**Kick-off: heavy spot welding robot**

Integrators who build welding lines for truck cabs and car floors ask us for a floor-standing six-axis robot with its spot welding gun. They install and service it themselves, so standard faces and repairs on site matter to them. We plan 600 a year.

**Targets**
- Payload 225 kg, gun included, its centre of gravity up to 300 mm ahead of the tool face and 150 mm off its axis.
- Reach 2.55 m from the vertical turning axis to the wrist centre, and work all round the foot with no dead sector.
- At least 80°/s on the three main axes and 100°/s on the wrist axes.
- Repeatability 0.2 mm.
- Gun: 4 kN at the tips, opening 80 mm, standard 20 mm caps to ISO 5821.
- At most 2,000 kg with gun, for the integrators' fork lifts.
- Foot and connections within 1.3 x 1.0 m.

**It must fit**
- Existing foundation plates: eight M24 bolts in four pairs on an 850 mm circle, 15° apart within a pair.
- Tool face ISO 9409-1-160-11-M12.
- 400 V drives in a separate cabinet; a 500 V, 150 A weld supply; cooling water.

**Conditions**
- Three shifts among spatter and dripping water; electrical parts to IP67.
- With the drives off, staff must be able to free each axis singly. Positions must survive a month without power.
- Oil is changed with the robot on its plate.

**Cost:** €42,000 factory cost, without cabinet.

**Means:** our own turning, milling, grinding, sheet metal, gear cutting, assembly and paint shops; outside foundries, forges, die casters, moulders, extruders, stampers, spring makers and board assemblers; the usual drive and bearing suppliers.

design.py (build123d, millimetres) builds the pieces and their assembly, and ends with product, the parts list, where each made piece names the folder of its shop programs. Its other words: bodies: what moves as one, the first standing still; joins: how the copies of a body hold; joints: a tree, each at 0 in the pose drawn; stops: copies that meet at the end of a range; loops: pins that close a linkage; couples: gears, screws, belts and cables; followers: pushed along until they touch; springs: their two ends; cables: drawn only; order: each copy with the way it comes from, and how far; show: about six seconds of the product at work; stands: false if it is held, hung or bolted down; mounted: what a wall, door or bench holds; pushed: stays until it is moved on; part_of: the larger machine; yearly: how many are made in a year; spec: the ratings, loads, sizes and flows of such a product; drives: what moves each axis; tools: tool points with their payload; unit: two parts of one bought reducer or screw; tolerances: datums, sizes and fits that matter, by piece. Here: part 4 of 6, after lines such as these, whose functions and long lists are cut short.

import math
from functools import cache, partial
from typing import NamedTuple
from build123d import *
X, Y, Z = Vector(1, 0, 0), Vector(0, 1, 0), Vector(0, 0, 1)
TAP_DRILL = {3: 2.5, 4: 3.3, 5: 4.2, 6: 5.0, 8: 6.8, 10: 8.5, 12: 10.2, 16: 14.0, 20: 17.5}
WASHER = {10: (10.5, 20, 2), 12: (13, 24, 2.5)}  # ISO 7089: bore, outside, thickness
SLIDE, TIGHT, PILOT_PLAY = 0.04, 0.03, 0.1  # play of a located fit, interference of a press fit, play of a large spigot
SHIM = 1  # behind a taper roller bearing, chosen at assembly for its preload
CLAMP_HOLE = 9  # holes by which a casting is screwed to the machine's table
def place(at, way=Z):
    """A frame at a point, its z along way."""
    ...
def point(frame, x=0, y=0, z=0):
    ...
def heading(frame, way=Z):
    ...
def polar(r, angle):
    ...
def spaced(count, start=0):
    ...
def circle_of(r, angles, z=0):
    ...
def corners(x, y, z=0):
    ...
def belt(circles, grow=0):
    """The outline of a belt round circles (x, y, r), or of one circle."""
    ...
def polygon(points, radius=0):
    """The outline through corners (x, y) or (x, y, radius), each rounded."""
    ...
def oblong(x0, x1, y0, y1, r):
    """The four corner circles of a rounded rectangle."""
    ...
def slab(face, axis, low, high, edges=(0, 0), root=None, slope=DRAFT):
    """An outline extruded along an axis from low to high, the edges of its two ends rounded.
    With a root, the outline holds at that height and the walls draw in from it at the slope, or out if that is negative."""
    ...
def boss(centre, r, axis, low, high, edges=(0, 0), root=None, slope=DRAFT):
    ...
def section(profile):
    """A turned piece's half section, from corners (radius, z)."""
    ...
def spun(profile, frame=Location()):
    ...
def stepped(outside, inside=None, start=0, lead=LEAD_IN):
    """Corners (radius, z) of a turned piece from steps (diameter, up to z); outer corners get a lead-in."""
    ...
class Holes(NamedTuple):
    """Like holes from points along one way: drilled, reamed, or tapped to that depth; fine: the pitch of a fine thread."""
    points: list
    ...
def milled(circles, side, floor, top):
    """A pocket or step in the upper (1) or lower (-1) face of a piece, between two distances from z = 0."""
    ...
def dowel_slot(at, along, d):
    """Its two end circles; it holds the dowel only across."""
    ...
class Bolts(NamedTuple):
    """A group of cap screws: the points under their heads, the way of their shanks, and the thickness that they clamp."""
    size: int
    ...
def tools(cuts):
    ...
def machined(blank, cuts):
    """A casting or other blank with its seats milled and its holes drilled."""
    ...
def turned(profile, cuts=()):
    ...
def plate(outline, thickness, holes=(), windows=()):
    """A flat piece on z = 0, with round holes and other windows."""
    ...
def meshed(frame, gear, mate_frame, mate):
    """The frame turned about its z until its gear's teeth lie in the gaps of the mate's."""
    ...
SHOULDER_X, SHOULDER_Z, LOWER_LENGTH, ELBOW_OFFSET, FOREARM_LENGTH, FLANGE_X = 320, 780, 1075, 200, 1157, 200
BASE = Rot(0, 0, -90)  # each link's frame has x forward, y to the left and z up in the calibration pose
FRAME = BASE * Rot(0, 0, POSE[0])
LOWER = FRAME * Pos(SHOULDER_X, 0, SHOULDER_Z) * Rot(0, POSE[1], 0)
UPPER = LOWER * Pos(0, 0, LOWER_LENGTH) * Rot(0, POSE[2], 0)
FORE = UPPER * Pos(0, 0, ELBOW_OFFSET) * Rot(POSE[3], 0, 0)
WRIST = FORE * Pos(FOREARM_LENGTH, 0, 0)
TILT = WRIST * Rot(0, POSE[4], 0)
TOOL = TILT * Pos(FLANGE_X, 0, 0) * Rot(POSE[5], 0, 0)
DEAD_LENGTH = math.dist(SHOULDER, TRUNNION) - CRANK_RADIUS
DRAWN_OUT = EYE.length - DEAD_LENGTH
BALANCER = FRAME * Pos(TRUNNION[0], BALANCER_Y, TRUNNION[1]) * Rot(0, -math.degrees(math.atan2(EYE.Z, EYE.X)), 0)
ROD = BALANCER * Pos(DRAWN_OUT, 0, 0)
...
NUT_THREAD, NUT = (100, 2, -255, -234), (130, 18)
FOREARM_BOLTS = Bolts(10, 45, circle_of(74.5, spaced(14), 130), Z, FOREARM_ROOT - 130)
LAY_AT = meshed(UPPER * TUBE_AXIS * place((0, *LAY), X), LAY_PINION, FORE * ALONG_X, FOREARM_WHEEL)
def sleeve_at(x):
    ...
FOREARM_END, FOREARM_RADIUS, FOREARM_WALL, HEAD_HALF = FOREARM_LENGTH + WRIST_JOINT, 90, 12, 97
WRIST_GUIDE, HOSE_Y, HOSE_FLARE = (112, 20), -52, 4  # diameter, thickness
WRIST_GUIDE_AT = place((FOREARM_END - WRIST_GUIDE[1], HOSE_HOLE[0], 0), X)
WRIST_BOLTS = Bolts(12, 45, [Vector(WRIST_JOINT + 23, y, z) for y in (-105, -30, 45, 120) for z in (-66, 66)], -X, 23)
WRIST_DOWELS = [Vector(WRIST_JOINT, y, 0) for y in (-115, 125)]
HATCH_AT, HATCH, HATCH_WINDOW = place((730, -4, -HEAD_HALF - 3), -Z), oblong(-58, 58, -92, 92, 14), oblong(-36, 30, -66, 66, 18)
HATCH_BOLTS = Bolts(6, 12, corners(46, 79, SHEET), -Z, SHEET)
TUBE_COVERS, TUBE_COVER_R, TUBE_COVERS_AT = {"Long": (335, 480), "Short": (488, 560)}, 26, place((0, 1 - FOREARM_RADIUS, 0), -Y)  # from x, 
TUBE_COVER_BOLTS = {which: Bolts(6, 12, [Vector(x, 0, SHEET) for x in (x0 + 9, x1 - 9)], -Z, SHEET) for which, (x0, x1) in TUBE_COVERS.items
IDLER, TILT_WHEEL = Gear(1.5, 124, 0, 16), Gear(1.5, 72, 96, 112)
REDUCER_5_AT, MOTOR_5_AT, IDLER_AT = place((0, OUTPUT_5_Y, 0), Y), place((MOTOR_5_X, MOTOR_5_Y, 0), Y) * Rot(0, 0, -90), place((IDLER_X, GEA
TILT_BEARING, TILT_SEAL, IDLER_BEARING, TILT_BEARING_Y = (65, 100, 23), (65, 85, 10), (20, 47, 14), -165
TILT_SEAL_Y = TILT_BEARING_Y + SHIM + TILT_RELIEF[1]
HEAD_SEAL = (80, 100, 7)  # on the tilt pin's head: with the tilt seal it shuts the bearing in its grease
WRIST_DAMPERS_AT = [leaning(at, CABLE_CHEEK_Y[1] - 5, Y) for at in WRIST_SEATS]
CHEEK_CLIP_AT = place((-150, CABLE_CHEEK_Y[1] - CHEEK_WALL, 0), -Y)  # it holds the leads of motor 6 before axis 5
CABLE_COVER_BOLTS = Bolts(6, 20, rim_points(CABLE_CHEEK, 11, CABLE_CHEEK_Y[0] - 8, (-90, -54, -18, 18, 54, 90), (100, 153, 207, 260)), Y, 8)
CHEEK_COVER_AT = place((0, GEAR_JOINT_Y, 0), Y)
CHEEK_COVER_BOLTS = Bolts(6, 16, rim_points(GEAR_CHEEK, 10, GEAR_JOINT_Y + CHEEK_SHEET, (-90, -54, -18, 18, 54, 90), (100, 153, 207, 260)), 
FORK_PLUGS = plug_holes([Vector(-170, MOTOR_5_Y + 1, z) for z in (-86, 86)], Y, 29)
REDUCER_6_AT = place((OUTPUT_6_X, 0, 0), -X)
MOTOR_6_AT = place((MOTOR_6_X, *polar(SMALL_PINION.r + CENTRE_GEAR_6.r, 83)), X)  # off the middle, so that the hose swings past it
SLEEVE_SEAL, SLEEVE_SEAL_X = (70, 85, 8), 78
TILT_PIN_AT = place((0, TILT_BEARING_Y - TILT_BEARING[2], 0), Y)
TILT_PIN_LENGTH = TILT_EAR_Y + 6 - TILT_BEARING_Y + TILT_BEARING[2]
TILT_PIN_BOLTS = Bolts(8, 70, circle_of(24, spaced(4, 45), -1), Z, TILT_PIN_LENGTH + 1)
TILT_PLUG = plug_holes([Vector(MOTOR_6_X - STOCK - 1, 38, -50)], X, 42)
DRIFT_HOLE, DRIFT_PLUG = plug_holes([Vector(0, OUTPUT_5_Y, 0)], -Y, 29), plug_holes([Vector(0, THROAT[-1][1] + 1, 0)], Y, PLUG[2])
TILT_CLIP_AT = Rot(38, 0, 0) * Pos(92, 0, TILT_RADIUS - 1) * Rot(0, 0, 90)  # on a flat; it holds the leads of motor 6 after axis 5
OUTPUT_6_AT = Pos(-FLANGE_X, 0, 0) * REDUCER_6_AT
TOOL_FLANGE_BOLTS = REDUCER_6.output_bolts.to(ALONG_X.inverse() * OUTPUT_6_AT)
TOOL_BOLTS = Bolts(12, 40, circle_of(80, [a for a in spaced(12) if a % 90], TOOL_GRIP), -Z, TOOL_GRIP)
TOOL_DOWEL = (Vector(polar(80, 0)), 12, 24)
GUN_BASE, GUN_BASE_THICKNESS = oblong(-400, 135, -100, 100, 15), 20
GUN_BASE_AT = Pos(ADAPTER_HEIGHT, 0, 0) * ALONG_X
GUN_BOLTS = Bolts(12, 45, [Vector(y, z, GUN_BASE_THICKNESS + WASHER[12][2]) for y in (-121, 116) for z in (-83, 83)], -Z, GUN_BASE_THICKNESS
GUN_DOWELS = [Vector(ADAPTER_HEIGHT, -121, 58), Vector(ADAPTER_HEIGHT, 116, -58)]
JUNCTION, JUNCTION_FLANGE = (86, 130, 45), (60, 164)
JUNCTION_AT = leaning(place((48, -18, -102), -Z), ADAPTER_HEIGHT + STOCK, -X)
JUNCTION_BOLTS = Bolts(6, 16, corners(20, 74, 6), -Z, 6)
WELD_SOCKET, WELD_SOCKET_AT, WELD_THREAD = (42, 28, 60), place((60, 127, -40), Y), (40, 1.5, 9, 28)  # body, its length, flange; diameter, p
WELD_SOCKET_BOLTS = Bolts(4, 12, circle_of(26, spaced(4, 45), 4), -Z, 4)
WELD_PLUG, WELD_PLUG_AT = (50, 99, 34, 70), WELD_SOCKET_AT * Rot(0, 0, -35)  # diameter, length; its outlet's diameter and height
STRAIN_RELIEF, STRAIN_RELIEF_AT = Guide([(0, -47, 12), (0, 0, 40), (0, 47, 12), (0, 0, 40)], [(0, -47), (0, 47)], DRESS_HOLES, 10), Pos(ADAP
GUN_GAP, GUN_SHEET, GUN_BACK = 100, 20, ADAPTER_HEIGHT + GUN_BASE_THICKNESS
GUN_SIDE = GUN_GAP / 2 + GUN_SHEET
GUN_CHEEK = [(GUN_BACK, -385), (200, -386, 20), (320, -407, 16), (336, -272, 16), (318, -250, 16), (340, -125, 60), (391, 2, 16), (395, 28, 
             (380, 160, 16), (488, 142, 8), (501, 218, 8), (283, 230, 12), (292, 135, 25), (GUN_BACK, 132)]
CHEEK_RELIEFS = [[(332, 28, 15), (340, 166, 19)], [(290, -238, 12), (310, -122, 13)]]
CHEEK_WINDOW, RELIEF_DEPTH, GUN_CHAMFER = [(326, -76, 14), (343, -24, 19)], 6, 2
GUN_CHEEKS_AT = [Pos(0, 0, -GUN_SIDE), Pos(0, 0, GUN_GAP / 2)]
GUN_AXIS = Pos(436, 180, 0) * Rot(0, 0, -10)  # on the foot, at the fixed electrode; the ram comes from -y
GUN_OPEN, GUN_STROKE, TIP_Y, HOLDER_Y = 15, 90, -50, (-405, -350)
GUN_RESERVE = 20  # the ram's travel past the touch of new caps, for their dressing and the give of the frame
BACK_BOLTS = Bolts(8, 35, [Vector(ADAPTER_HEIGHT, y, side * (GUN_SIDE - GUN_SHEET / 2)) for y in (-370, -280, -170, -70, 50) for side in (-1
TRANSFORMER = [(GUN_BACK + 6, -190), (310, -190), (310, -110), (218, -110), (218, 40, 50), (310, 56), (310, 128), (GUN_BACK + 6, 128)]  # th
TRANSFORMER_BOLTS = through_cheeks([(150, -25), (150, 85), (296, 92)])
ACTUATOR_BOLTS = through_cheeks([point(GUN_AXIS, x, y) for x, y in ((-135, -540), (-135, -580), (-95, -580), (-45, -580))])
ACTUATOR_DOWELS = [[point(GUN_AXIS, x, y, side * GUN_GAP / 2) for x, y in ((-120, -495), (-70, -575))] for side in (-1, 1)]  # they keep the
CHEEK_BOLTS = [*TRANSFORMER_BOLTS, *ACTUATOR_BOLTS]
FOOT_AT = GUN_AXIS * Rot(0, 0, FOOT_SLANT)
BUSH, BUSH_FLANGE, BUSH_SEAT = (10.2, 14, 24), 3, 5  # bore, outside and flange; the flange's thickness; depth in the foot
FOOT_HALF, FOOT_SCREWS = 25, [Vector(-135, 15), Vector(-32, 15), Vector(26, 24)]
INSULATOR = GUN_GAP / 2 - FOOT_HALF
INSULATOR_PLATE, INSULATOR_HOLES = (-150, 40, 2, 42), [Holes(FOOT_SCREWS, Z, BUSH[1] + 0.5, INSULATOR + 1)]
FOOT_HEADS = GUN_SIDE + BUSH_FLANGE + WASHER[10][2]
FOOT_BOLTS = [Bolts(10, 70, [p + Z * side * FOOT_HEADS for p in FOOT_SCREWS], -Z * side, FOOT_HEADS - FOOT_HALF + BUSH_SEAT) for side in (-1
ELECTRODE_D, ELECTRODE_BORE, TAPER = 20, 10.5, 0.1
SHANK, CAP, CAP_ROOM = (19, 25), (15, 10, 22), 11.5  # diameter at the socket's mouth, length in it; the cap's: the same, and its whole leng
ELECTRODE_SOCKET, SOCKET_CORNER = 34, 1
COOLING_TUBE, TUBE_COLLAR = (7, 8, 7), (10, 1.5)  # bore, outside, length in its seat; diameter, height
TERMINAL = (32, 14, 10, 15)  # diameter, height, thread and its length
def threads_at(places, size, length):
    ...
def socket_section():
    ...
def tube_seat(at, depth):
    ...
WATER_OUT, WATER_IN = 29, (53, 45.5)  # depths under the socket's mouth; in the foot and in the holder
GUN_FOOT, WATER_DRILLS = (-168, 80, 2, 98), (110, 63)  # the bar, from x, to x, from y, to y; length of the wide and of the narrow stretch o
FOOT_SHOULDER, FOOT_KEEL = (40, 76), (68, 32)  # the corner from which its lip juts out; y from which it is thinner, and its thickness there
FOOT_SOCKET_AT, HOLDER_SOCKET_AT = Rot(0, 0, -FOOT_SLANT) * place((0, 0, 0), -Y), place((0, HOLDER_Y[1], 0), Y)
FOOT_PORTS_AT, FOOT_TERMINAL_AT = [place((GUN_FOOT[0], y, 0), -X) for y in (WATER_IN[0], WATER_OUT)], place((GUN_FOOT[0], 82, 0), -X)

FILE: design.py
GUN_FOOT_STEPS = [
    *[milled(oblong(GUN_FOOT[0] - 12, GUN_FOOT[1] + 12, FOOT_KEEL[0], GUN_FOOT[3] + 4, 11), side, FOOT_KEEL[1] / 2, FOOT_HALF) for side in (1, -1)],
    *[milled(oblong(FOOT_SHOULDER[0], GUN_FOOT[1] + 12, GUN_FOOT[2] - 12, FOOT_SHOULDER[1], 11), side, -0.5, FOOT_HALF) for side in (1, -1)]]
GUN_FOOT_HOLES = [tube_seat(FOOT_SOCKET_AT, WATER_IN[0] + 3),
                  *[Holes([p + Z * side * FOOT_HALF for p in FOOT_SCREWS], -Z * side, BUSH[1], BUSH_SEAT, "reamed") for side in (-1, 1)], *[bolts.tapped() for bolts in FOOT_BOLTS],
                  *threads_at(FOOT_PORTS_AT, *NIPPLE[:2]), *threads_at([FOOT_TERMINAL_AT], *TERMINAL[2:]),
                  Holes([at.position for at in FOOT_PORTS_AT], X, TAP_DRILL[NIPPLE[0]], WATER_DRILLS[0]),
                  Holes([at.position + X * WATER_DRILLS[0] for at in FOOT_PORTS_AT], X, 8.5, WATER_DRILLS[1])]
HOLDER = (-58, 36, 60)  # from x, to x, width
HOLDER_BOLTS = Bolts(8, 70, [Vector(x, HOLDER_Y[1], 0) for x in (-18, 18)], -Y, HOLDER_Y[1] - HOLDER_Y[0])
HOLDER_PORTS_AT = [place((0, HOLDER_Y[1] - depth, side * HOLDER[2] / 2), Z * side) for side, depth in ((-1, WATER_OUT), (1, WATER_IN[1]))]
HOLDER_TERMINAL_AT = place((-42, HOLDER_Y[1], 0), Y)
HOLDER_HOLES = [tube_seat(HOLDER_SOCKET_AT, WATER_IN[1] + 3), HOLDER_BOLTS.clear(), *threads_at(HOLDER_PORTS_AT, *NIPPLE[:2]),
                *[Holes([Vector()], -Z, COOLING_TUBE[0], HOLDER[2] / 2 - 1).to(at) for at in HOLDER_PORTS_AT], *threads_at([HOLDER_TERMINAL_AT], *TERMINAL[2:])]
TRANSFORMER_PORTS_AT, TRANSFORMER_TERMINALS_AT = [place((235, 128, -28), Y), place((200, 128, 30), Y)], [place((185, 128, -10), Y), place((240, -110, 0), Y)]
WELD_GLAND, WELD_GLAND_AT, THERMOSTAT, THERMOSTAT_AT = (44, 22), place((150, 128, 22), Y), (14, 12), place((142, 128, -32), Y)  # diameter, height
TRANSFORMER_THREADS = [*[bolts.tapped() for bolts in TRANSFORMER_BOLTS], *threads_at(TRANSFORMER_PORTS_AT, *NIPPLE[:2]), *threads_at(TRANSFORMER_TERMINALS_AT, *TERMINAL[2:])]
# The actuator's motor lies behind the ram's barrel and off to one side, and drives its roller screw through the gear case
ACTUATOR_Y, RAM_BARREL = (-612, -482), 38
ACTUATOR_CASE = [(-150, -600, 8), (-26, -600, 8), (-26, -556, 8), (-84, ACTUATOR_Y[1], 20), (-150, ACTUATOR_Y[1], 14)]
GUN_MOTOR_AT, GUN_MOTOR_FLANGE = place((-72, ACTUATOR_Y[0], 0), -Y), (124, 12)  # side, thickness
GUN_MOTOR, GUN_MOTOR_CAP, GUN_MOTOR_RIBS = (120, 22, 122), (104, 16, 164), range(-24, 25, 12)  # side, cut of its corners, up to
GUN_MOTOR_PLUGS, PLUG_BOX_HALF, MOTOR_GLAND_AT = oblong(-226, -128, -736, -630, 10), 34, place((-188, -736, 0), -Y)
ELBOW_OUTLET = (22, 15)  # of the gland: how far aside, and how high
FORCE_SENSOR = [(-6, -592), (22, -592), (36, -536), (-6, -526)]
RAM_D, RAM_COLLAR = 56, (64, -531, -521)
MANIFOLD, MANIFOLD_AT = (28, 196, 25), Pos(214, -141, -GUN_SIDE) * Rot(0, 0, -5) * Rot(0, 180, 0)
MANIFOLD_BOLTS = Bolts(6, 40, [Vector(0, y, MANIFOLD[2]) for y in (-70, 51)], -Z, MANIFOLD[2])
NIPPLES_AT = [place((side * MANIFOLD[0] / 2, y, MANIFOLD[2] / 2), X * side) for side in (-1, 1) for y in (-36, -2, 32, 72)]
MANIFOLD_HOLES = [MANIFOLD_BOLTS.clear(), Holes([at.position for at in NIPPLES_AT[:4]], X, NIPPLE[0], MANIFOLD[0] + 4, "tapped")]
VALVE, VALVE_FLANGE, VALVE_BOLTS = (76, 76, 60), (110, 44), Bolts(6, 16, [Vector(x, 0, 5) for x in (-47, 47)], -Z, 5)
VALVES_AT = [place((248, 58, -GUN_SIDE), -Z), place((156, -296, -GUN_SIDE), -Z) * Rot(0, 0, 90)]
FLOW_METER, FLOW_METER_AT = (84, 50, 12, 15), place((279, -307, -GUN_SIDE), -Z)
CHEEK_THREADS = [cut._replace(depth=GUN_SHEET + 4).to(GUN_CHEEKS_AT[0].inverse()) for cut in (
    MANIFOLD_BOLTS.tapped().to(MANIFOLD_AT), *[VALVE_BOLTS.tapped().to(at) for at in VALVES_AT], Holes([FLOW_METER_AT.position], Z, FLOW_METER[2], 0, "tapped"))]
CHEEK_SLOT = dowel_slot(ACTUATOR_DOWELS[0][1], ACTUATOR_DOWELS[0][1] - ACTUATOR_DOWELS[0][0], DOWEL[0])
CHEEK_POCKETS = [milled(circles, side, floor, GUN_SHEET / 2).to(Pos(0, 0, GUN_SHEET / 2))
                 for circles, floor in (*[(relief, GUN_SHEET / 2 - RELIEF_DEPTH) for relief in CHEEK_RELIEFS], (CHEEK_SLOT, -0.5)) for side in (1, -1)]
CHEEK_CLAMPING = Holes([Vector(x, y) for x, y in ((376, 16), (412, 172), (160, -368))], Z, CLAMP_HOLE, GUN_SHEET + 1)
GUN_CHEEK_HOLES = [*[bolts.clear().to(GUN_CHEEKS_AT[0].inverse()) for bolts in CHEEK_BOLTS[::2]], *CHEEK_THREADS,
                   *[Holes([Vector(p.X, p.Y) for p in points], Z, d, GUN_SHEET + 1, "reamed") for points, d in (([point(FOOT_AT, *p) for p in FOOT_SCREWS], BUSH[1]), (ACTUATOR_DOWELS[0][:1], DOWEL[0]))],
                   BACK_BOLTS._replace(heads=BACK_BOLTS.heads[::2]).tapped().to(GUN_CHEEKS_AT[0].inverse())]
GUN_BASE_HOLES = [GUN_BOLTS.under(WASHER[12][2]).clear(), *[cut.to(GUN_BASE_AT.inverse()) for cut in (BACK_BOLTS.clear(), Holes(GUN_DOWELS, X, DOWEL[0], GUN_BASE_THICKNESS + 1, "reamed"))]]


def chamfered(blank, size):
    with BuildPart() as piece:
        add(blank)
        chamfer(piece.faces().filter_by(Plane.XY).edges(), size)
    return piece.part


def base_blank():
    return plate(belt(GUN_BASE), GUN_BASE_THICKNESS)


def make_gun_base():
    return machined(chamfered(base_blank(), GUN_CHAMFER), GUN_BASE_HOLES)


def cheek_blank():
    return plate(polygon(GUN_CHEEK), GUN_SHEET, windows=[belt(CHEEK_WINDOW)])


def make_gun_cheek():
    return machined(chamfered(cheek_blank(), GUN_CHAMFER), [*CHEEK_POCKETS, CHEEK_CLAMPING, *GUN_CHEEK_HOLES])


def bar(x0, x1, y0, y1, z0, z1):
    return slab(polygon([(x0, y0), (x1, y0), (x1, y1), (x0, y1)]), "z", z0, z1)


def make_gun_foot():
    return machined(bar(*GUN_FOOT, -FOOT_HALF, FOOT_HALF) - spun(socket_section(), FOOT_SOCKET_AT), GUN_FOOT_STEPS + GUN_FOOT_HOLES)


def make_foot_insulator():
    return machined(bar(*INSULATOR_PLATE, 0, INSULATOR), INSULATOR_HOLES)


def make_insulating_bush():
    length = GUN_SIDE - FOOT_HALF + BUSH_SEAT - 1
    return turned(stepped([(BUSH[1] - SLIDE, 0), (BUSH[2], BUSH_FLANGE)], [(BUSH[0], BUSH_FLANGE)], -length, lead=0.3))


def make_electrode_holder():
    return machined(bar(*HOLDER[:2], *HOLDER_Y, -HOLDER[2] / 2, HOLDER[2] / 2) - spun(socket_section(), HOLDER_SOCKET_AT), HOLDER_HOLES)


def make_water_block():
    width, length, height = MANIFOLD
    return machined(bar(-width / 2, width / 2, -length / 2, length / 2, 0, height), MANIFOLD_HOLES)


FIXED_ELECTRODE, MOVING_ELECTRODE = -TIP_Y, TIP_Y - GUN_OPEN - HOLDER_Y[1]  # from the socket's mouth to the tip


def electrode_profile(length, swell=()):
    """A tube with its shank below z = 0 and the cap's seat on top, both driven home by the gun's force."""
    shank, seat, cap = SHANK[0] / 2 + TIGHT, CAP[0] / 2 + TIGHT, length - CAP[2]
    r, bore, run_out = ELECTRODE_D / 2, ELECTRODE_BORE / 2, 5
    return [(shank - TAPER * SHANK[1] / 2, -SHANK[1]), (shank + TAPER * run_out / 2, run_out), (r, run_out + 1), *swell, (r, cap - 2),
            (seat + TAPER, cap - 2), (seat - TAPER * CAP[1] / 2, cap + CAP[1]), (bore, cap + CAP[1]), (bore, -SHANK[1])]


# The moving arm is a blade: a hollow bar, turned down to neck and tip, milled flat, and tapered toward the tip
BLADE_BAR, BLADE_THICKNESS, BLADE_TAPER = 38, 22, ((18.5, 40), (10.5, 257))  # half its width at two heights
BLADE = electrode_profile(MOVING_ELECTRODE, [(ELECTRODE_D / 2, 14), (BLADE_BAR / 2, 56), (BLADE_BAR / 2, 221), (ELECTRODE_D / 2, 253)])
BLADE_AT = Rot(90, 0, 0)  # its flats' frame: y along the blade
BLADE_FLATS = [milled(oblong(-20, 20, 6, 263, 11), side, BLADE_THICKNESS / 2, BLADE_BAR / 2).to(BLADE_AT) for side in (1, -1)]
BLADE_EDGES = [milled([(edge * (half + 9), along, 9) for half, along in BLADE_TAPER], side, -0.5, BLADE_THICKNESS / 2).to(BLADE_AT) for edge in (1, -1) for side in (1, -1)]


def make_moving_electrode():
    return turned(BLADE, BLADE_FLATS + BLADE_EDGES)


def make_fixed_electrode():
    return turned(electrode_profile(FIXED_ELECTRODE))


def make_cooling_tube(length):
    """Its collar stands on the socket's floor; its end is cut aslant, so that the cap can't shut it."""
    inside, outside, seated = COOLING_TUBE
    end = length - CAP[2] + CAP_ROOM - 1
    steps = [(outside + TIGHT, -ELECTRODE_SOCKET), (TUBE_COLLAR[0], TUBE_COLLAR[1] - ELECTRODE_SOCKET), (outside, end + 1)]
    with BuildPart() as tube:
        revolve(section(stepped(steps, [(inside, end + 1)], -ELECTRODE_SOCKET - seated, lead=0)), Axis.Z)
        split(bisect_by=Plane((outside / 2, 0, end), z_dir=(-1, 0, 1)), keep=Keep.BOTTOM)
    return tube.part


def make_electrode_cap():
    """Its tip, 6 across, on z = 0."""
    seat, r, floor = CAP[0] / 2, ELECTRODE_D / 2, CAP_ROOM - CAP[2]
    return turned([(0, floor), (seat - TAPER * CAP_ROOM / 2, floor), (seat, -CAP[2]), (r, -CAP[2]), (r, -8), (3, 0), (0, 0)])


def make_transformer():
    with BuildPart() as transformer:
        add(slab(polygon(TRANSFORMER, 5), "z", -GUN_GAP / 2, GUN_GAP / 2))
        add([at * boss((0, 0), d / 2, "z", -1, height, (0, 3)) for (d, height), at in ((WELD_GLAND, WELD_GLAND_AT), (THERMOSTAT, THERMOSTAT_AT))])
    return machined(transformer.part, TRANSFORMER_THREADS)


def make_weld_socket():
    """Its flange on z = 0, its terminals below, and above the thread for the plug's coupling ring."""
    body, length, flange = WELD_SOCKET
    return turned(stepped([(body - 0.5, 0), (flange, WELD_SOCKET_BOLTS.grip), (WELD_THREAD[0], WELD_THREAD[3])], start=-length), [WELD_SOCKET_BOLTS.clear()])


def make_weld_plug():
    """Its leads leave sideways, along x."""
    d, length, outlet, height = WELD_PLUG
    with BuildPart() as plug:
        add(boss((0, 0), d / 2, "z", WELD_THREAD[2], length, (0, 18)))
        add(boss((0, height), outlet / 2, "x", 0, d / 2 + 3, (0, 2)))
        add(boss((0, 0), WELD_THREAD[0] / 2, "z", 0, WELD_THREAD[3]), mode=Mode.SUBTRACT)
    return plug.part


def make_actuator():
    """Gear case, the motor's flange, and the barrel with its nose flange and wiper."""
    (d, low, high), (rear, nose), (side, flange), r = RAM_COLLAR, ACTUATOR_Y, GUN_MOTOR_FLANGE, RAM_BARREL
    with BuildPart() as case:
        add(slab(polygon(ACTUATOR_CASE), "z", -GUN_GAP / 2, GUN_GAP / 2, (3, 3)))
        add(GUN_MOTOR_AT * slab(belt(oblong(*(-side / 2, side / 2) * 2, 12)), "z", -flange - 0.5, 0))
        add(spun([(0, rear), (r, rear, 5), (r, nose - 14), (r + 5, nose - 14, 1), (r + 5, nose, 2),
                  (RAM_D / 2 + 4, nose), (RAM_D / 2 + 2, nose + 1.5), (0, nose + 1.5)], place((0, 0, 0), Y)))
        add([place((p.X, nose - 13, p.Y), -Y) * make_cap_screw(4, 2) for p in circle_of(r + 1, spaced(6))])
        add([boss((0, 0), d / 2 + 0.05, "y", low + GUN_OPEN - GUN_STROKE, high + GUN_OPEN + GUN_RESERVE), boss((0, 0), RAM_D / 2 + 0.04, "y", high, HOLDER_Y[0])], mode=Mode.SUBTRACT)
        add(tools(bolts.tapped().to(GUN_AXIS.inverse()) for bolts in ACTUATOR_BOLTS), mode=Mode.SUBTRACT)
        add(tools(Holes(row, way, DOWEL[0], DOWEL[1] / 2, "reamed").to(GUN_AXIS.inverse()) for row, way in zip(ACTUATOR_DOWELS, (Z, -Z))), mode=Mode.SUBTRACT)
    return case.part


def make_actuator_ram():
    d, low, high = RAM_COLLAR
    return machined(boss((0, 0), RAM_D / 2, "y", high, HOLDER_Y[0]) + boss((0, 0), d / 2, "y", low, high), [HOLDER_BOLTS.tapped()])


def octagon(side, cut):
    a, b = side / 2, side / 2 - cut
    return polygon([(a, b), (b, a), (-b, a), (-a, b), (-a, -b), (-b, -a), (b, -a), (a, -b)], 8)


def make_actuator_motor():
    """Flange, ribbed body, resolver cap, and the plug box with its lid and elbow gland."""
    (side, flange), length, half = GUN_MOTOR_FLANGE, GUN_MOTOR[2], PLUG_BOX_HALF
    with BuildPart() as body:
        add(slab(belt(oblong(*(-side / 2, side / 2) * 2, 12)), "z", 0, flange, (0, 2)))
        add(slab(octagon(*GUN_MOTOR[:2]), "z", flange, length, (0, 6)))
        add(slab(octagon(*GUN_MOTOR_CAP[:2]), "z", length, GUN_MOTOR_CAP[2], (0, 6)))
        add([Rot(0, 0, a) * slab(belt([(x, flange + 14, 3), (x, length - 18, 3)]), "y", GUN_MOTOR[0] / 2 - 3, side) for a in (0, 180, 270) for x in GUN_MOTOR_RIBS], mode=Mode.SUBTRACT)
        add([Pos(p) * make_cap_screw(6, 2) for p in corners(side / 2 - 9, side / 2 - 9, flange - 1)])
        add([Pos(p) * make_cap_screw(4, 2) for p in corners(34, 34, GUN_MOTOR_CAP[2] - 1)])
    with BuildPart() as motor:
        add(slab(belt(GUN_MOTOR_PLUGS), "z", -half, half, (5, 5)))
        add(slab(belt(GUN_MOTOR_PLUGS, 1) - belt(GUN_MOTOR_PLUGS, -1), "z", 10 - half, 11 - half), mode=Mode.SUBTRACT)
        add([place((x, y, 1 - half), -Z) * make_cap_screw(4, 2) for x, y, _ in GUN_MOTOR_PLUGS])
        add([MOTOR_GLAND_AT * Pos(0, 0, -1) * part for part in (make_hexagon(27, 6), boss((0, 0), 12, "z", 5, 31, (0, 5)), boss((0, ELBOW_OUTLET[1] + 1), 9, "x", -ELBOW_OUTLET[0], 0, (2, 0)))])
        add(GUN_MOTOR_AT * body.part)
    return motor.part


def make_force_sensor():
    """It hugs one side of the barrel."""
    with BuildPart() as sensor:
        add(slab(polygon(FORCE_SENSOR, 5), "z", -GUN_GAP / 2 - 14, -14, (4, 0)))
        add(boss((0, 0), RAM_BARREL, "y", *ACTUATOR_Y), mode=Mode.SUBTRACT)
    return sensor.part


def make_junction_box():
    """With the seam, the raised panel, the three lamps and the four screw heads of its lid."""
    length, width, height = JUNCTION
    outline = oblong(-length / 2, length / 2, -width / 2, width / 2, 8)
    with BuildPart() as box:
        add(make_box_unit(JUNCTION, 8, JUNCTION_BOLTS, JUNCTION_FLANGE))
        add(slab(belt(outline, 1) - belt(outline, -1), "z", height - 13, height - 12), mode=Mode.SUBTRACT)
        add([Pos(p) * make_cap_screw(5, 2) for p in corners(length / 2 - 11, width / 2 - 11, height - 1)])
        add(slab(belt(oblong(2, length / 2 - 7, -44, 44, 4)), "z", height - 1, height + 2, (0, 1)))
        add([boss((-14, y), 6, "z", height - 1, height + 4, (0, 2)) for y in (-34, 0, 34)])
    return box.part


def make_nipple():
    d, length, flats, height = NIPPLE
    with BuildPart() as nipple:
        add(make_hexagon(flats, 14, (d, length)))
        revolve(section(stepped([(14, 24), (20, 42), (16, height)], start=14)), Axis.Z)
        add(boss((0, 0), 3.5, "z", -length, height), mode=Mode.SUBTRACT)
    return nipple.part


# ---------------------------------------------------------------- assembly: each step places its copies on their body

# Cap screws are of class 12.9. Each thread goes in with locking compound, which also seals the holes that run through, and flange sealant
# closes the machined joints of the oil rooms; neither is drawn
# Pinions and input gears are chilled and shrunk into their motors' shafts on the bench, so that no force passes a motor's bearings, and go in and out
# with the motor; they stand among the press joins, and the input gears of axes 2 and 3 come with their reducers
PLACES, BODIES, JOINS = {}, {"base": []}, [["Cable tube-1", "Frame-1", "press"]]


def copies(piece, body, *places):
    known = PLACES.setdefault(piece, [])
    names = [f"{piece}-{len(known) + k + 1}" for k in range(len(places))]
    known += places
    BODIES.setdefault(body, []).extend(names)
    return names


def put(names, way=None, travel=0):
    return {"put": names, "from": list(way), "travel": travel} if way else {"put": names}


def first(piece, body, at):
    return put(copies(piece, body, at))


def fit(piece, body, at, way, travel, into=None):
    """Like copies, which come from way in their own frame and may be pressed into a copy that is there."""
    places = at if isinstance(at, list) else [at]
    names = copies(piece, body, *places)
    JOINS.extend([name, into, "press"] for name in names if into)
    return put(names, heading(places[0], way), travel)


def group(name, steps, way, travel):
    return [{"group": name, "steps": steps}, put(["@" + name], way, travel)]


def screws(bolts, body, frame, travel=0):
    return fit(f"M{bolts.size}x{bolts.length} screw", body, bolts.to(frame).places(), Z, travel or bolts.length + 1)


def washered(bolts, body, frame):
    """Screws with a hardened washer under each head."""
    return [fit(f"M{bolts.size} washer", body, bolts.under(WASHER[bolts.size][2]).to(frame).places(), Z, 15), screws(bolts, body, frame)]


def plugs(holes, body, frame):
    return fit("Oil plug", body, [frame * place(p, -holes.way) for p in holes.points], Z, PLUG[2] + 1)


def dowels(points, body, frame, into, way=X):
    return fit("Dowel 8x20", body, [frame * place(p, way) * Pos(0, 0, -DOWEL[1] / 2) for p in points], *into)


def bearing(kind, at, way, travel, outer, inner):
    """outer and inner: the body of each ring and the copy on which it is pressed."""
    names = []
    for ring, (body, seat) in (("outer", outer), ("inner", inner)):
        names += copies(f"{kind} {ring} ring", body, at)
        JOINS.append([names[-1], seat, "press"])
    return put(names, heading(at, way), travel)


def motor(axis, m, body, at, mate=None):
    """A motor with its O-ring and its pinion, which meshes with mate (frame, gear), or else takes its reducer's input gear."""
    size, rotor = "Large" if m is LARGE else "Small", f"rotor {axis}"
    unit = [name for part in ("motor", "stator", "brake", "resolver") for name in copies(f"{size} {part}", body, at)] + copies(f"{size} rotor", rotor, at)
    steps = [put(unit), fit(f"{size} O-ring", body, at, Z, 15, unit[0])]
    if mate:
        steps.append(fit(f"{size} pinion", rotor, meshed(at, LARGE_PINION if m is LARGE else SMALL_PINION, *mate), Z, 40, unit[-1]))
    else:
        JOINS.append([f"Reducer {axis} input-1", unit[-1], "press"])
    return [*group(f"motor {axis}", steps, heading(at, -Z), 60 if m is LARGE else 380), screws(m.bolts(), body, at)]


def reducer(axis, r, case, output, driven, way, travel):
    """case, output and driven: the body and the place of each part."""
    body, at = case
    names = [*copies(f"Reducer {axis} case", *case), *copies(f"Reducer {axis} bearing", body, *[at * Pos(0, 0, low) for low, _ in r.spans()]),
             *copies(f"Reducer {axis} output", *output), *copies(f"Reducer {axis} input", *driven)]
    if r.dowels:
        first_fitted = fit("Output dowel", output[0], [output[1] * Pos(p - Z * OUTPUT_DOWEL[1] / 2) for p in r.dowels], -Z, 15, f"Reducer {axis} output-1")
    elif r.drain:
        first_fitted = fit("Hose nipple", body, [at * Pos(p) for p in r.drain], Z, 12)
    else:
        return [put(names, heading(at, way), travel)]
    return group(f"reducer {axis}", [put(names), first_fitted], heading(at, way), travel)


def dampers(body, frame, seats, *onward):
    """onward: the further moves by which they get out of a well."""
    steps = [step for at in seats for step in (fit("Damper", body, frame * at, Z, 30), screws(DAMPER_BOLTS, body, frame * at, DAMPER[2] + 14))]
    return [{"put": step["put"], "path": [list(move) for move in (Vector(step["from"]) * step["travel"], *onward)]} for step in steps]


def conduit_clamp(body, at, piece="Conduit clamp"):
    return [fit(piece, body, at, Z, 20), screws(CLAMP_BOLTS, body, at)]


def holder(piece, kind, body, at):
    return [fit(piece, body, at, Z, 12), screws(kind.bolts(), body, at)]


def base_steps():
    connectors, media, stop = BASE * CONNECTOR_AT, BASE * MEDIA_AT, BASE * STOP_AT
    glands = [media * Pos(p) for p in GLANDS]
    return [
        first("Base", "base", BASE), *holder("Cable comb", COMB, "base", BASE * COMB_AT),
        *group("connector plate", [first("Connector plate", "base", connectors), fit("Earth terminal", "base", connectors * EARTH_AT, Z, 10)], heading(connectors), 20),
        screws(CONNECTOR_BOLTS, "base", connectors),
        fit("Socket", "base", [connectors * at for at in SOCKETS_AT], Z, SOCKET_HOOD + 5), *[screws(SOCKET_BOLTS, "base", connectors * at) for at in SOCKETS_AT],
        fit("Hose nipple", "base", connectors * DRAIN_AT, Z, 12),
        *group("media plate", [first("Media plate", "base", media), fit("Coupling", "base", glands, Z, 20),
                               fit("Coupling nut", "base", [at * Pos(0, 0, -SHEET - GLAND_NUT) for at in glands], -Z, 15)], Z, 30),
        screws(MEDIA_BOLTS, "base", media),
        fit("Stop pin", "stop pin", stop, Z, 80), fit("Stop dowel", "base", stop * place((0, 44, 0), -Y), -Z, 90, "Base-1"),
        fit("Stop bumper", "stop pin", stop * Pos(0, 0, STOP_ABOVE - BUMPER[2]), Z, 70, "Stop pin-1"),
    ]


def frame_steps():
    fixed, turning = BASE * REDUCER_1_AT, FRAME * REDUCER_1_AT
    brackets = [FRAME * at for at in CAM_BRACKETS_AT]
    frame = [first("Frame", "frame", FRAME), fit("Cam bracket", "frame", brackets, -Z, 60), *[screws(CAM_HANGER_BOLTS, "frame", at) for at in brackets],
             fit("Cam ring", "frame", FRAME * CAM_RING_AT, -Z, 40), *[screws(CAM_RING_BOLTS, "frame", at) for at in brackets]]
    return [
        *reducer(1, REDUCER_1, ("base", fixed), ("frame", turning), ("centre gear 1", turning), -Z, 260), screws(REDUCER_1.case_bolts, "base", fixed),
        *group("frame", frame, Z, 220), screws(REDUCER_1.output_bolts, "frame", turning),
        *group("cable tube", [first("Cable tube", "frame", FRAME), fit("Tube O-ring", "frame", FRAME, -Z, 30, "Cable tube-1")], Z, 950),
        *holder("Cable star", STAR, "frame", FRAME * STAR_AT),
        plugs(FRAME_PLUG, "frame", FRAME), *[step for at in (HARNESS_CLAMP_AT, LINE_CLAMP_AT) for step in conduit_clamp("frame", FRAME * at, "Harness clamp")],
        *motor(1, LARGE, "frame", FRAME * MOTOR_1_AT, (turning, CENTRE_GEAR_1)),
        *dampers("frame", FRAME, DAMPERS_2_AT, heading(FRAME, -Y) * 120, Z * 650), fit("Grommet", "frame", FRAME * GROMMET_AT, -Z, 35, "Frame-1"),
    ]


def balancer_steps():
    shell, rod, eye = BALANCER * ALONG_X, ROD * ALONG_X, ROD * Pos(DEAD_LENGTH, 0, 0)
    springs = shell * Pos(0, 0, PISTON_FACE + DRAWN_OUT)
    return [
        first("Balancer shell", "balancer", BALANCER), fit("Guide ring", "balancer", shell, -Z, 540, "Balancer shell-1"),
        fit("Retaining ring", "balancer", shell, Z, 15),
        *[fit(f"{which.capitalize()} spring", "balancer", springs, -Z, 500) for which in SPRINGS],
        *group("piston", [first("Piston rod", "rod", rod), fit("Piston", "rod", rod, -Z, 50)], heading(shell, -Z), 630),
        *group("guide", [first("Balancer cover", "balancer", shell), fit("Guide tube", "balancer", shell, -Z, 450, "Balancer cover-1"),
                         fit("Guide bush", "balancer", shell, Z, 35, "Guide tube-1")], heading(shell, -Z), 440),
        screws(SHELL_BOLTS, "balancer", shell), screws(JACK_BOLTS, "balancer", shell),
        *group("eye", [put(copies("Rod end", "rod", eye) + copies("Rod end ball", "lower arm", eye)), fit("Rod nut", "rod", rod * Pos(0, 0, ROD_ENDS[1]), -Z, 85)], heading(eye, X), 80),
        *[bearing("Trunnion bearing", BALANCER * at, Z, 30, ("balancer", "Balancer shell-1"), ("frame", f"Trunnion pin-{k + 1}"))
          for k, at in enumerate(TRUNNION_BEARINGS_AT)],
    ]

def shoulder_steps():
    case, output, face, crank = FRAME * REDUCER_2_AT, LOWER * OUTPUT_2_AT, FRAME * MOTOR_2_AT, LOWER * CRANK_PIN_AT
    arm = [
        first("Lower arm", "lower arm", LOWER), *dampers("lower arm", LOWER, DAMPERS_3_AT),
        *[{"put": copies("Harness pillar", "lower arm", LOWER * at), "path": [list(heading(LOWER, move)) for move in path]}
          for at, path in zip(PILLARS_AT, ((X * 45 + Y * 40, -Z * 500), (Y * 1, Z * 380)))],
        screws(PILLAR_BOLTS, "lower arm", LOWER),
        fit("Sync plate", "lower arm", LOWER * SYNC_PLATE_AT, Z, 20), screws(SYNC_PLATE_BOLTS, "lower arm", LOWER * SYNC_PLATE_AT),
        bearing("Shoulder bearing", LOWER * SHOULDER_BEARING_AT, -Z, 40, ("lower arm", "Lower arm-1"), ("frame", "Shoulder pin-1")),
        *group("balancer", balancer_steps(), heading(BALANCER, -X), 700),
        {"put": copies("Crank pin", "lower arm", crank), "path": [list(heading(crank, -Z) * 112), list(heading(LOWER, -X) * 200)]},
        screws(CRANK_BOLTS, "lower arm", crank),
    ]
    return [
        {"group": "lower arm", "steps": arm}, {"put": ["@lower arm"], "path": [list(heading(FRAME, -X) * 140), [0, 0, 700]]},
        *reducer(2, REDUCER_2, ("frame", case), ("lower arm", output), ("rotor 2", case), Z, 320), screws(REDUCER_2.output_bolts, "lower arm", output),
        fit("Motor flange", "frame", face, -Z, 190), screws(REDUCER_2.case_bolts, "frame", case), plugs(FLANGE_PLUGS, "frame", face),
        *motor(2, LARGE, "frame", face),
        fit("Shoulder pin", "frame", FRAME * SHOULDER_PIN_AT, -Z, 100), screws(SHOULDER_PIN_BOLTS, "frame", FRAME * SHOULDER_PIN_AT),
        *[step for at in TRUNNION_PINS_AT for step in (fit("Trunnion pin", "frame", FRAME * at, -Z, 80), screws(TRUNNION_BOLTS, "frame", FRAME * at))],
    ]


def upper_arm_steps():
    case, output, tube, shaft = UPPER * REDUCER_3_AT, LOWER * OUTPUT_3_AT, UPPER * TUBE_AXIS, FORE * ALONG_X
    axis, housing = tube * ALONG_X, ("upper arm", "Arm housing-1")
    forearm = [first("Forearm", "forearm", FORE), fit("Forearm shaft", "forearm", shaft, -Z, 20), screws(FOREARM_BOLTS, "forearm", shaft),
               bearing("Front bearing", axis * Pos(0, 0, FRONT_BEARING_X), -Z, 410, housing, ("forearm", "Forearm shaft-1"))]
    lay = [first("Lay shaft", "lay shaft", LAY_AT), fit("Lay key", "lay shaft", LAY_AT, X, 10), fit("Lay wheel", "lay shaft", LAY_AT, Z, 50, "Lay shaft-1"),
           bearing("Lay bearing", LAY_AT * Pos(0, 0, GEAR_FLOOR_X), Z, 20, ("upper arm", "Eccentric sleeve-1"), ("lay shaft", "Lay shaft-1"))]
    sleeve = fit("Eccentric sleeve", "upper arm", UPPER * sleeve_at(GEAR_FLOOR_X), -Z, 120, "Arm housing-1")
    cover = [first("Gear cover", "upper arm", tube), fit("Rear seal", "upper arm", axis * Pos(0, 0, REAR_SEAL_X), Z, 40, "Gear cover-1"),
             fit("Eccentric sleeve", "upper arm", UPPER * sleeve_at(LAY_REAR_X - SHIM), Z, 25, "Gear cover-1"),
             fit("Lay shim", "upper arm", LAY_AT * Pos(0, 0, LAY_REAR_X - SHIM), Z, 25)]
    steps = [
        first("Arm housing", "upper arm", UPPER), sleeve, *[plugs(holes, "upper arm", UPPER) for holes in HOUSING_PLUGS],
        *reducer(3, REDUCER_3, ("upper arm", case), ("lower arm", output), ("rotor 3", case), -Z, 200), screws(REDUCER_3.case_bolts, "upper arm", case),
        *motor(3, LARGE, "upper arm", UPPER * MOTOR_3_AT),
        fit("Front seal", "upper arm", tube * place((FRONT_SEAL_X + FRONT_SEAL[2], 0, 0), -X), -Z, 20, "Arm housing-1"),  # its lip toward the oil
        *group("forearm", forearm, heading(axis), 510),
        bearing("Rear bearing", axis * Pos(0, 0, GEAR_FLOOR_X), -Z, 170, housing, ("forearm", "Forearm shaft-1")),
        fit("Wheel spacer", "forearm", shaft, -Z, 140),
        {"put": copies("Wheel key", "forearm", shaft), "path": [list(heading(shaft, X) * 12), list(heading(shaft, -Z) * 130)]},
        *group("lay shaft", lay, heading(axis, -Z), 160), fit("Forearm wheel", "forearm", shaft, -Z, 140, "Forearm shaft-1"),
        fit("Lock nut", "forearm", shaft * Pos(0, 0, FOREARM_WHEEL.low - NUT[1]), -Z, 55),
        bearing("Lay bearing", LAY_AT * Pos(0, 0, LAY_REAR_X), -Z, 40, ("upper arm", "Eccentric sleeve-2"), ("lay shaft", "Lay shaft-1")),
        plugs(ANVIL_PLUG, "upper arm", UPPER), dowels(GEAR_DOWELS, "upper arm", tube, (-Z, 15, "Arm housing-1")),
        *group("gear cover", cover, heading(axis, -Z), 50), screws(GEAR_COVER_BOLTS, "upper arm", tube), plugs(COVER_PLUGS, "upper arm", tube),
        fit("Hood guide", "upper arm", tube * HOOD_GUIDE_AT, Z, 170), screws(HOOD_GUIDE.bolts(), "upper arm", tube * HOOD_GUIDE_AT, 170),
        *holder("Harness clip", HARNESS_CLIP, "upper arm", UPPER * HOUSING_CLIP_AT),
        *motor(4, LARGE, "upper arm", UPPER * MOTOR_4_AT, (LAY_AT, LAY_WHEEL)), *conduit_clamp("upper arm", UPPER * TOP_CLAMP_AT),
    ]
    return [*group("upper arm", steps, heading(case), 300), screws(REDUCER_3.output_bolts, "lower arm", output),
            *holder("Harness clip", HARNESS_CLIP, "lower arm", LOWER * ELBOW_CLIP_AT)]


REDUCER_5_IN_FORK = WRIST * REDUCER_5_AT
IDLER_IN_FORK = meshed(WRIST * IDLER_AT, IDLER, REDUCER_5_IN_FORK, TILT_WHEEL)


def wrist_steps():
    case_5, output_5, case_6, flange = REDUCER_5_IN_FORK, TILT * REDUCER_5_AT, TILT * REDUCER_6_AT, TOOL * ALONG_X
    tilt = [
        first("Tilt housing", "tilt", TILT), plugs(TILT_PLUG, "tilt", TILT), *holder("Lead clip", LEAD_CLIP, "tilt", TILT * TILT_CLIP_AT),
        fit("Sleeve seal", "tilt", TILT * ALONG_X * Pos(0, 0, SLEEVE_SEAL_X), Z, 80, "Tilt housing-1"),
        *reducer(6, REDUCER_6, ("tilt", case_6), ("tool", TOOL * OUTPUT_6_AT), ("centre gear 6", case_6), -Z, 100), screws(REDUCER_6.case_bolts, "tilt", case_6),
        *motor(6, SMALL, "tilt", TILT * MOTOR_6_AT, (case_6, CENTRE_GEAR_6)),
    ]
    pin = [first("Tilt pin", "tilt", TILT * TILT_PIN_AT), bearing("Tilt bearing", WRIST * TILT_PIN_AT, Z, TILT_PIN_LENGTH + 5, ("forearm", "Fork-1"), ("tilt", "Tilt pin-1"))]
    idler = [first("Idler", "idler", IDLER_IN_FORK),
             bearing("Idler bearing", IDLER_IN_FORK * Pos(0, 0, 2), Z, 20, ("idler", "Idler-1"), ("forearm", "Idler axle-1")),
             fit("Idler circlip", "idler", IDLER_IN_FORK, Z, 10)]
    return [
        fit("Forearm hatch", "forearm", FORE * HATCH_AT, Z, 20), screws(HATCH_BOLTS, "forearm", FORE * HATCH_AT),
        *[step for which, bolts in TUBE_COVER_BOLTS.items() for step in (fit(f"{which} tube cover", "forearm", FORE * TUBE_COVERS_AT, Z, 20), screws(bolts, "forearm", FORE * TUBE_COVERS_AT))],
        fit("Wrist guide", "forearm", FORE * WRIST_GUIDE_AT, Z, 25, "Forearm-1"), dowels(WRIST_DOWELS, "forearm", WRIST, (Z, 15, "Forearm-1")), fit("Fork", "forearm", WRIST, X, 80),
        *[{"put": screws(WRIST_BOLTS._replace(heads=WRIST_BOLTS.heads[row::2]), "forearm", WRIST)["put"],
           "path": [list(heading(WRIST, X) * 110), list(heading(WRIST) * side * 150)]} for row, side in enumerate((-1, 1))],
        *[fit("Wrist damper", "forearm", WRIST * at, Z, WRIST_DAMPER[3] + 1) for at in WRIST_DAMPERS_AT], plugs(FORK_PLUGS, "forearm", WRIST), *group("tilt housing", tilt, heading(WRIST, X), 360),
        *reducer(5, REDUCER_5, ("forearm", case_5), ("tilt", output_5), ("input 5", case_5), Z, 130),
        screws(REDUCER_5.case_bolts, "forearm", case_5), screws(REDUCER_5.output_bolts, "tilt", output_5),
        fit("Tilt wheel", "input 5", case_5, Z, 25, "Reducer 5 input-1"), plugs(DRIFT_PLUG, "tilt", TILT),
        fit("Tilt seal", "forearm", WRIST * place((0, TILT_SEAL_Y + TILT_SEAL[2], 0), -Y), Z, 50, "Fork-1"),
        fit("Tilt shim", "forearm", WRIST * place((0, TILT_BEARING_Y, 0), Y), -Z, 35),
        *group("tilt pin", pin, heading(TILT * TILT_PIN_AT, -Z), 70), screws(TILT_PIN_BOLTS, "tilt", TILT * TILT_PIN_AT),
        fit("Head seal", "forearm", WRIST * TILT_PIN_AT * Pos(0, 0, -HEAD_SEAL[2]), -Z, 20, "Fork-1"),
        fit("Idler axle", "forearm", WRIST * IDLER_AT, Z, 55, "Fork-1"),
        *group("idler", idler, heading(case_5), 25), fit("Axle circlip", "forearm", WRIST * IDLER_AT, Z, 10),
        *motor(5, SMALL, "forearm", WRIST * MOTOR_5_AT, (IDLER_IN_FORK, IDLER)),
        fit("Cheek cover", "forearm", WRIST * CHEEK_COVER_AT, Z, 20), screws(CHEEK_COVER_BOLTS, "forearm", WRIST),
        *holder("Lead clip", LEAD_CLIP, "forearm", WRIST * CHEEK_CLIP_AT), fit("Cable cover", "forearm", WRIST, -Y, 20), screws(CABLE_COVER_BOLTS, "forearm", WRIST),
        fit("Tool flange", "tool", flange, Z, 20), screws(TOOL_FLANGE_BOLTS, "tool", flange),
        fit("Tool dowel", "tool", flange * Pos(TOOL_DOWEL[0] - Z * TOOL_DOWEL[2] / 2), Z, 15, "Tool flange-1"),
    ]


def electrode(which, body, at, length, into):
    name, travel = f"{which} electrode", length + ELECTRODE_SOCKET
    return [fit(f"{which} cooling tube", body, at, Z, 45, into), fit(name, body, at, Z, travel, into), fit("Electrode cap", body, at * Pos(0, 0, length), Z, 15, f"{name}-1")]


def fittings(body, frame, ports, terminals):
    return [fit(piece, body, frame * at, Z, 18) for piece, places in (("Hose nipple", ports), ("Shunt terminal", terminals)) for at in places]


def foot_screws(side):
    bolts, foot = FOOT_BOLTS[side], TOOL * FOOT_AT
    return [fit("Insulating bush", "tool", bolts.under(FOOT_HEADS - GUN_SIDE).to(foot).places(), Z, 55), *washered(bolts, "tool", foot)]


def gun_steps():
    axis, near, far = TOOL * GUN_AXIS, *(TOOL * at for at in GUN_CHEEKS_AT)
    foot, water_block, side = TOOL * FOOT_AT, TOOL * MANIFOLD_AT, heading(TOOL)
    gun = [
        first("Gun cheek", "tool", near), fit("Transformer", "tool", TOOL, Z, 20), screws(TRANSFORMER_BOLTS[0], "tool", TOOL),
        *fittings("tool", TOOL, TRANSFORMER_PORTS_AT, TRANSFORMER_TERMINALS_AT),
        *group("actuator", [
            put([*copies("Actuator", "tool", axis), *copies("Actuator motor", "tool", axis), *copies("Force sensor", "tool", axis), *copies("Actuator ram", "ram", axis)]),
            *[dowels(row, "tool", TOOL, (Z, 12, "Actuator-1"), way) for row, way in zip(ACTUATOR_DOWELS, (-Z, Z))],
            fit("Electrode holder", "ram", axis, Y, 20), screws(HOLDER_BOLTS, "ram", axis),
            *fittings("ram", axis, HOLDER_PORTS_AT, [HOLDER_TERMINAL_AT]),
            *electrode("Moving", "ram", axis * HOLDER_SOCKET_AT, MOVING_ELECTRODE, "Electrode holder-1")], side, 170),
        screws(ACTUATOR_BOLTS[0], "tool", TOOL), fit("Foot insulator", "tool", foot * Pos(0, 0, -GUN_GAP / 2), Z, 20),
        *group("foot", [first("Gun foot", "tool", foot), *fittings("tool", foot, FOOT_PORTS_AT, [FOOT_TERMINAL_AT]),
                        *electrode("Fixed", "tool", foot * FOOT_SOCKET_AT, FIXED_ELECTRODE, "Gun foot-1")], side, 120),
        *foot_screws(0), fit("Foot insulator", "tool", foot * Pos(0, 0, FOOT_HALF), Z, 20),
        fit("Gun cheek", "tool", far, Z, 20), *[screws(bolts, "tool", TOOL) for bolts in CHEEK_BOLTS[1::2]], *foot_screws(1),
        fit("Gun base", "tool", TOOL * GUN_BASE_AT, -Z, 20), screws(BACK_BOLTS, "tool", TOOL),
    ]
    nipples = [first("Water block", "tool", water_block), *[fit("Hose nipple", "tool", [water_block * at for at in row], Z, 12) for row in (NIPPLES_AT[:4], NIPPLES_AT[4:])]]
    return [
        fit("Tool adapter", "tool", TOOL, X, 20), *washered(TOOL_BOLTS, "tool", TOOL * ALONG_X), *holder("Strain relief", STRAIN_RELIEF, "tool", TOOL * STRAIN_RELIEF_AT),
        fit("Weld socket", "tool", TOOL * WELD_SOCKET_AT, Z, 35), screws(WELD_SOCKET_BOLTS, "tool", TOOL * WELD_SOCKET_AT),
        fit("Junction box", "tool", TOOL * JUNCTION_AT, Z, 20), screws(JUNCTION_BOLTS, "tool", TOOL * JUNCTION_AT),
        dowels(GUN_DOWELS, "tool", TOOL, (Z, 12, "Tool adapter-1")), *group("gun", gun, heading(TOOL, X), 100), *washered(GUN_BOLTS, "tool", TOOL * GUN_BASE_AT),
        *group("water block", nipples, -side, 70), screws(MANIFOLD_BOLTS, "tool", water_block),
        fit("Water valve", "tool", [TOOL * at for at in VALVES_AT], Z, 30), *[screws(VALVE_BOLTS, "tool", TOOL * at) for at in VALVES_AT],
        fit("Flow meter", "tool", TOOL * FLOW_METER_AT, Z, 20), fit("Weld plug", "tool", TOOL * WELD_PLUG_AT, Z, 30),
    ]


def closing_steps():
    cover, feet = FRAME * BOARD_COVER_AT, [BASE * Pos(p) for p in FLOOR_BOLTS.heads]
    standoffs = [cover * place((p.X, p.Y, BOARD_SHEET), -Z) for bolts in BOARD_BOLTS for p in bolts.heads]
    boards = [first("Board cover", "frame", cover), fit("Standoff", "frame", standoffs, -Z, 20, "Board cover-1"),
              fit("Measurement board", "frame", cover * MEASURE_BOARD_AT, Z, 20), fit("Brake board", "frame", cover * BRAKE_BOARD_AT, -Z, 20),
              *[screws(bolts, "frame", cover) for bolts in BOARD_BOLTS],
              fit("Button cap", "frame", [cover * Pos(point(BRAKE_BOARD_AT, *p).X, point(BRAKE_BOARD_AT, *p).Y, BOARD_SHEET) for p in BUTTONS], Z, 10, "Board cover-1"),
              fit("Battery", "frame", cover * BATTERY_AT, Z, 20), fit("Sealing washer", "frame", [cover * BATTERY_AT * Pos(p - Z * (SEALING_WASHER[2] - WASHER_SQUEEZED) / 2) for p in BATTERY_BOLTS.heads], -Z, 10),
              screws(BATTERY_BOLTS, "frame", cover * BATTERY_AT)]
    return [
        fit("Board gasket", "frame", cover * Pos(0, 0, -GASKET[1]), Z, 10), *group("boards", boards, heading(cover), 60), screws(BOARD_COVER_BOLTS, "frame", cover),
        fit("Button guard", "frame", cover * Pos(0, 0, BOARD_SHEET), Z, 10), screws(GUARD_BOLTS, "frame", cover),
        *conduit_clamp("frame", FRAME * FRAME_CLAMP_AT), *conduit_clamp("lower arm", LOWER * ARM_CLAMP_AT),
        *[{"put": copies(piece, "base", *[at * Pos(0, 0, z) for at in row]), "path": [[0, 0, lift], list(heading(BASE, Y) * side * 400)]}  # on site
          for row, side in ((feet[:4], 1), (feet[4:], -1)) for piece, z, lift in (("Floor washer", -FLOOR_WASHER[2], 10), ("Floor bolt", 0, FLOOR_BOLTS.length + 1))],
    ]


ORDER = [*base_steps(), *frame_steps(), *shoulder_steps(), *upper_arm_steps(), *wrist_steps(), *gun_steps(), *closing_steps()]


def placed(name, piece):
    return [at * piece for at in PLACES[name]]


# ---------------------------------------------------------------- the ways of the harness and the dress pack

LINKS = {"base": BASE, "frame": FRAME, "lower arm": LOWER, "upper arm": UPPER, "forearm": FORE, "tilt": TILT, "tool": TOOL, "ram": TOOL}
BLACK, RED, GREY = "black rubber", "#d8482a plastic", "grey plastic"


def leg(body, *points, at=Location()):
    return [(body, point(at, *p)) for p in points]


def beside(way, spot, across=X + Y + Z):
    """The way of a line that lies at spot (a, b) off a bundle's middle; across: where a points at the start."""
    spots, (a, b, *_), line = [point(LINKS[body], *p) for body, p in way], spot, []
    for (body, _), before, here, after in zip(way, spots[:1] + spots, spots, spots[1:] + spots[-1:]):
        along = sum((step.normalized() for step in (here - before, after - here) if step.length), Vector()).normalized()
        across = (across - along * across.dot(along)).normalized()
        line += leg(body, here + across * a + along.cross(across) * b, at=LINKS[body].inverse())
    return line


def up_to(way, spot, across):
    """The same, with across given at the way's end."""
    a, b, *_ = spot
    return beside(way[::-1], (a, -b), across)[::-1]


def pair(way, k, r=6):
    return beside(way, polar(r, 180 * k))


def through_clip(body, at, hole, run=22):
    return leg(body, *[(x, *hole[:2]) for x in (-run, 0, run)], at=at)


def cable(d, finish, way):
    return {"d": d, "finish": finish, "through": [[body, list(point(LINKS[body], *p))] for body, p in way]}


def straight_into(body, at, height, run=20):
    """The last stretch of a line that ends on top of a fitting."""
    return leg(body, (0, 0, height + run), (0, 0, height), at=at)


def motor_end(axis, side):
    body, at, m = MOTORS[axis]
    return straight_into(body, at * m.socket(side), 0, m.side / 5)


def board_start(at, spot, z=BOARD_THICKNESS):
    return leg("frame", (*spot, z), (*spot, z + math.copysign(30, z - 1)), at=BOARD_COVER_AT * at)


def out_of_board_box(k):
    return leg("frame", *[GROMMET_HOLES[k][0] + Z * z for z in (130, 70, 34, 12, -10, -30)], at=GROMMET_AT)


def through_base(k):
    """Fifteen lines lie flat in the comb under the foot, and go up the tube of axis 1 to their holes in the star."""
    y = -COMB.holes[k][0]
    flat = leg("base", (-560, y, 70), (-470, y, 38)) + through_clip("base", COMB_AT, COMB.holes[k]) + leg("base", (-200, 0.8 * y, 38))
    return flat + up_to(UP_THE_TUBE, STAR_SPOTS[k], heading(FRAME, X))


MOTORS = {1: ("frame", MOTOR_1_AT, LARGE), 2: ("frame", MOTOR_2_AT, LARGE), 3: ("upper arm", MOTOR_3_AT, LARGE), 4: ("upper arm", MOTOR_4_AT, LARGE),
          5: ("forearm", Pos(FOREARM_LENGTH, 0, 0) * MOTOR_5_AT, SMALL), 6: ("tilt", MOTOR_6_AT, SMALL)}
RESOLVER_PLUGS, SIGNAL_PLUG, BATTERY_PLUG, BRAKE_PLUG = [(x, 28) for x in range(-55, 56, 22)], (-40, -33), (45, -33), (-30, -16)
UP_THE_TUBE = leg("base", (-90, 0, 46), (-25, 0, 62), (0, 0, 112), (0, 0, 160)) + leg("frame", (0, 0, 260), (0, 0, 340), (0, 0, 362), (0, 0, 385))
UP_THE_ARM = (through_clip("frame", HARNESS_CLAMP_AT, (0, CLAMP_HEIGHT), 40)
              + leg("frame", (265, -168, 452), (322, -176, 505), (379, -190, 590), (386, -200, 680), (345, -200, 780))
              + leg("lower arm", (86, -222, 110), (88, -272, 225)) + through_clip("lower arm", PILLARS_AT[0], (0, PILLAR_HEIGHT))
              + leg("lower arm", (48, -291, 460), (-15, -291, 610), (-104, -291, 790)) + through_clip("lower arm", PILLARS_AT[1], (0, PILLAR_HEIGHT))
              + leg("lower arm", (-122, -293, 1000)) + through_clip("lower arm", ELBOW_CLIP_AT, HARNESS_CLIP.holes[0])
              + leg("lower arm", (-45, -305, 1178), (50, -345, 1205), (190, -385, 1150))  # a bow of slack, with which it reaches round the ear when the arm folds back
              + leg("upper arm", (190, -330, 262), (120, -235, 335), (55, -145, 359)) + through_clip("upper arm", HOUSING_CLIP_AT, HARNESS_CLIP.holes[0]))
LOOSE_LOOP = leg("upper arm", (304, 70, 348), (350, 170, 290), (352, 310, 147), (349, 400, 1), (291, 420, -98), (160, 380, -176), (-120, 270, -262), (-402, 150, -303),
                 (-597, 100, -316), (-768, 60, -265), (-823, 30, -94), (-735, 0, 72), (-590, 0, 172), (-450, 0, 200))
LEAD_LOOP = leg("upper arm", (262, 305, 255), (262, 335, 145), (225, 345, 55), (185, 335, -30), (118, 315, -98), (20, 290, -150), (-170, 225, -225))
INTO_FOREARM = leg("upper arm", *[(x, 0, ELBOW_OFFSET) for x in (-325, -298, -275)])
THROUGH_FOREARM = leg("forearm", (-120, 0, 0), (0, 0, 0), (200, 0, 0), (500, -8, 0), (690, -42, 0))
THROUGH_GUIDE = leg("forearm", *[(FOREARM_END + x, HOSE_Y, 0) for x in (-32, -10, 12)])
UNDER_MOTOR_5 = leg("forearm", (861, -30, -54), (899, -2, -66), (950, 50, -66), (1000, 98, -52), (1013, 113, -22))
TO_THE_CHEEK = leg("forearm", (871, -76, 48), (897, -128, 44), (930, -172, 22))
THROUGH_TILT_PIN = (leg("forearm", (1065, -198, 0), (1100, -209, 0), (1133, -212, 0), (1152, -205, 0), (1157, -186, 0), (1157, -150, 0))
                    + leg("tilt", (0, -116, 0), (-4, -98, 10), (-20, -98, 40), (-26, -101, 76), (-4, -104, 98), (40, -112, 92), (76, -112, 88)))
POWER_START, SIGNAL_START = (leg("base", (0, 0, -SOCKET_HOOD), (0, 0, -SOCKET_HOOD - 25), at=CONNECTOR_AT * at) for at in SOCKETS_AT)

TO_THE_REAR = (leg("frame", (-2, -28, 446), (-12, -90, 462)) + leg("frame", *[(x, 0, CLAMP_HEIGHT) for x in (55, 20, -20, -50)], at=LINE_CLAMP_AT)
               + leg("frame", (-258, -68, 424), (-350, -30, 412)))
OUTER_LOOP = [(-326, -510, 664), (-474, -450, 576), (-560, -375, 470), (-600, -270, 372), (-570, -140, 335), (-470, -28, 378)]
INNER_LOOP = [(-259, -525, 650), (-340, -480, 560), (-392, -425, 450), (-440, -320, 356), (-462, -195, 334), (-432, -66, 378)]
# The conduit is 1,430 long between its first two clamps, which stand 1,340 apart at the end of axis 2's range
CONDUIT_WAY = (leg("frame", (-150, -540, 692), (-60, -540, 692), (39, -546, 694), (199, -578, 713), (310, -611, 795), (334, -620, 894))
               + leg("lower arm", (121, -572, 215), (61, -524, 503), (-4, -497, 738), (-20, -494, 850), (-20, -494, 950), (-26, -490, 1124))
               + leg("upper arm", (-128, -470, 185), (-205, -350, 314), (-215, -200, 410), (-141, -60, 432), (-20, 10, 402), (70, 18, 396), (160, 18, 396)))
# The hose is a corrugated sleeve, fixed only at the tool; from its last point in the fork to the flared mouth it bends freely
THROUGH_WRIST = leg("forearm", (899, -60, 0), (990, -70, -6), (1087, -66, -6)) + leg("tilt", (76, 0, 0), (130, 0, 0)) + leg("tool", (-30, 0, 0))
DRAIN_WAY = leg("base", (-215, -62, 60), (-300, -40, 54)) + through_clip("base", COMB_AT, COMB.holes[-1])[::-1] + leg("base", (-450, -22, 58), (-520, -5, 95), (-600, 0, 145))
OUT_OF_ADAPTER = leg("tool", (56, -65, 0), (55, -105, 0), (55, -140, 0))
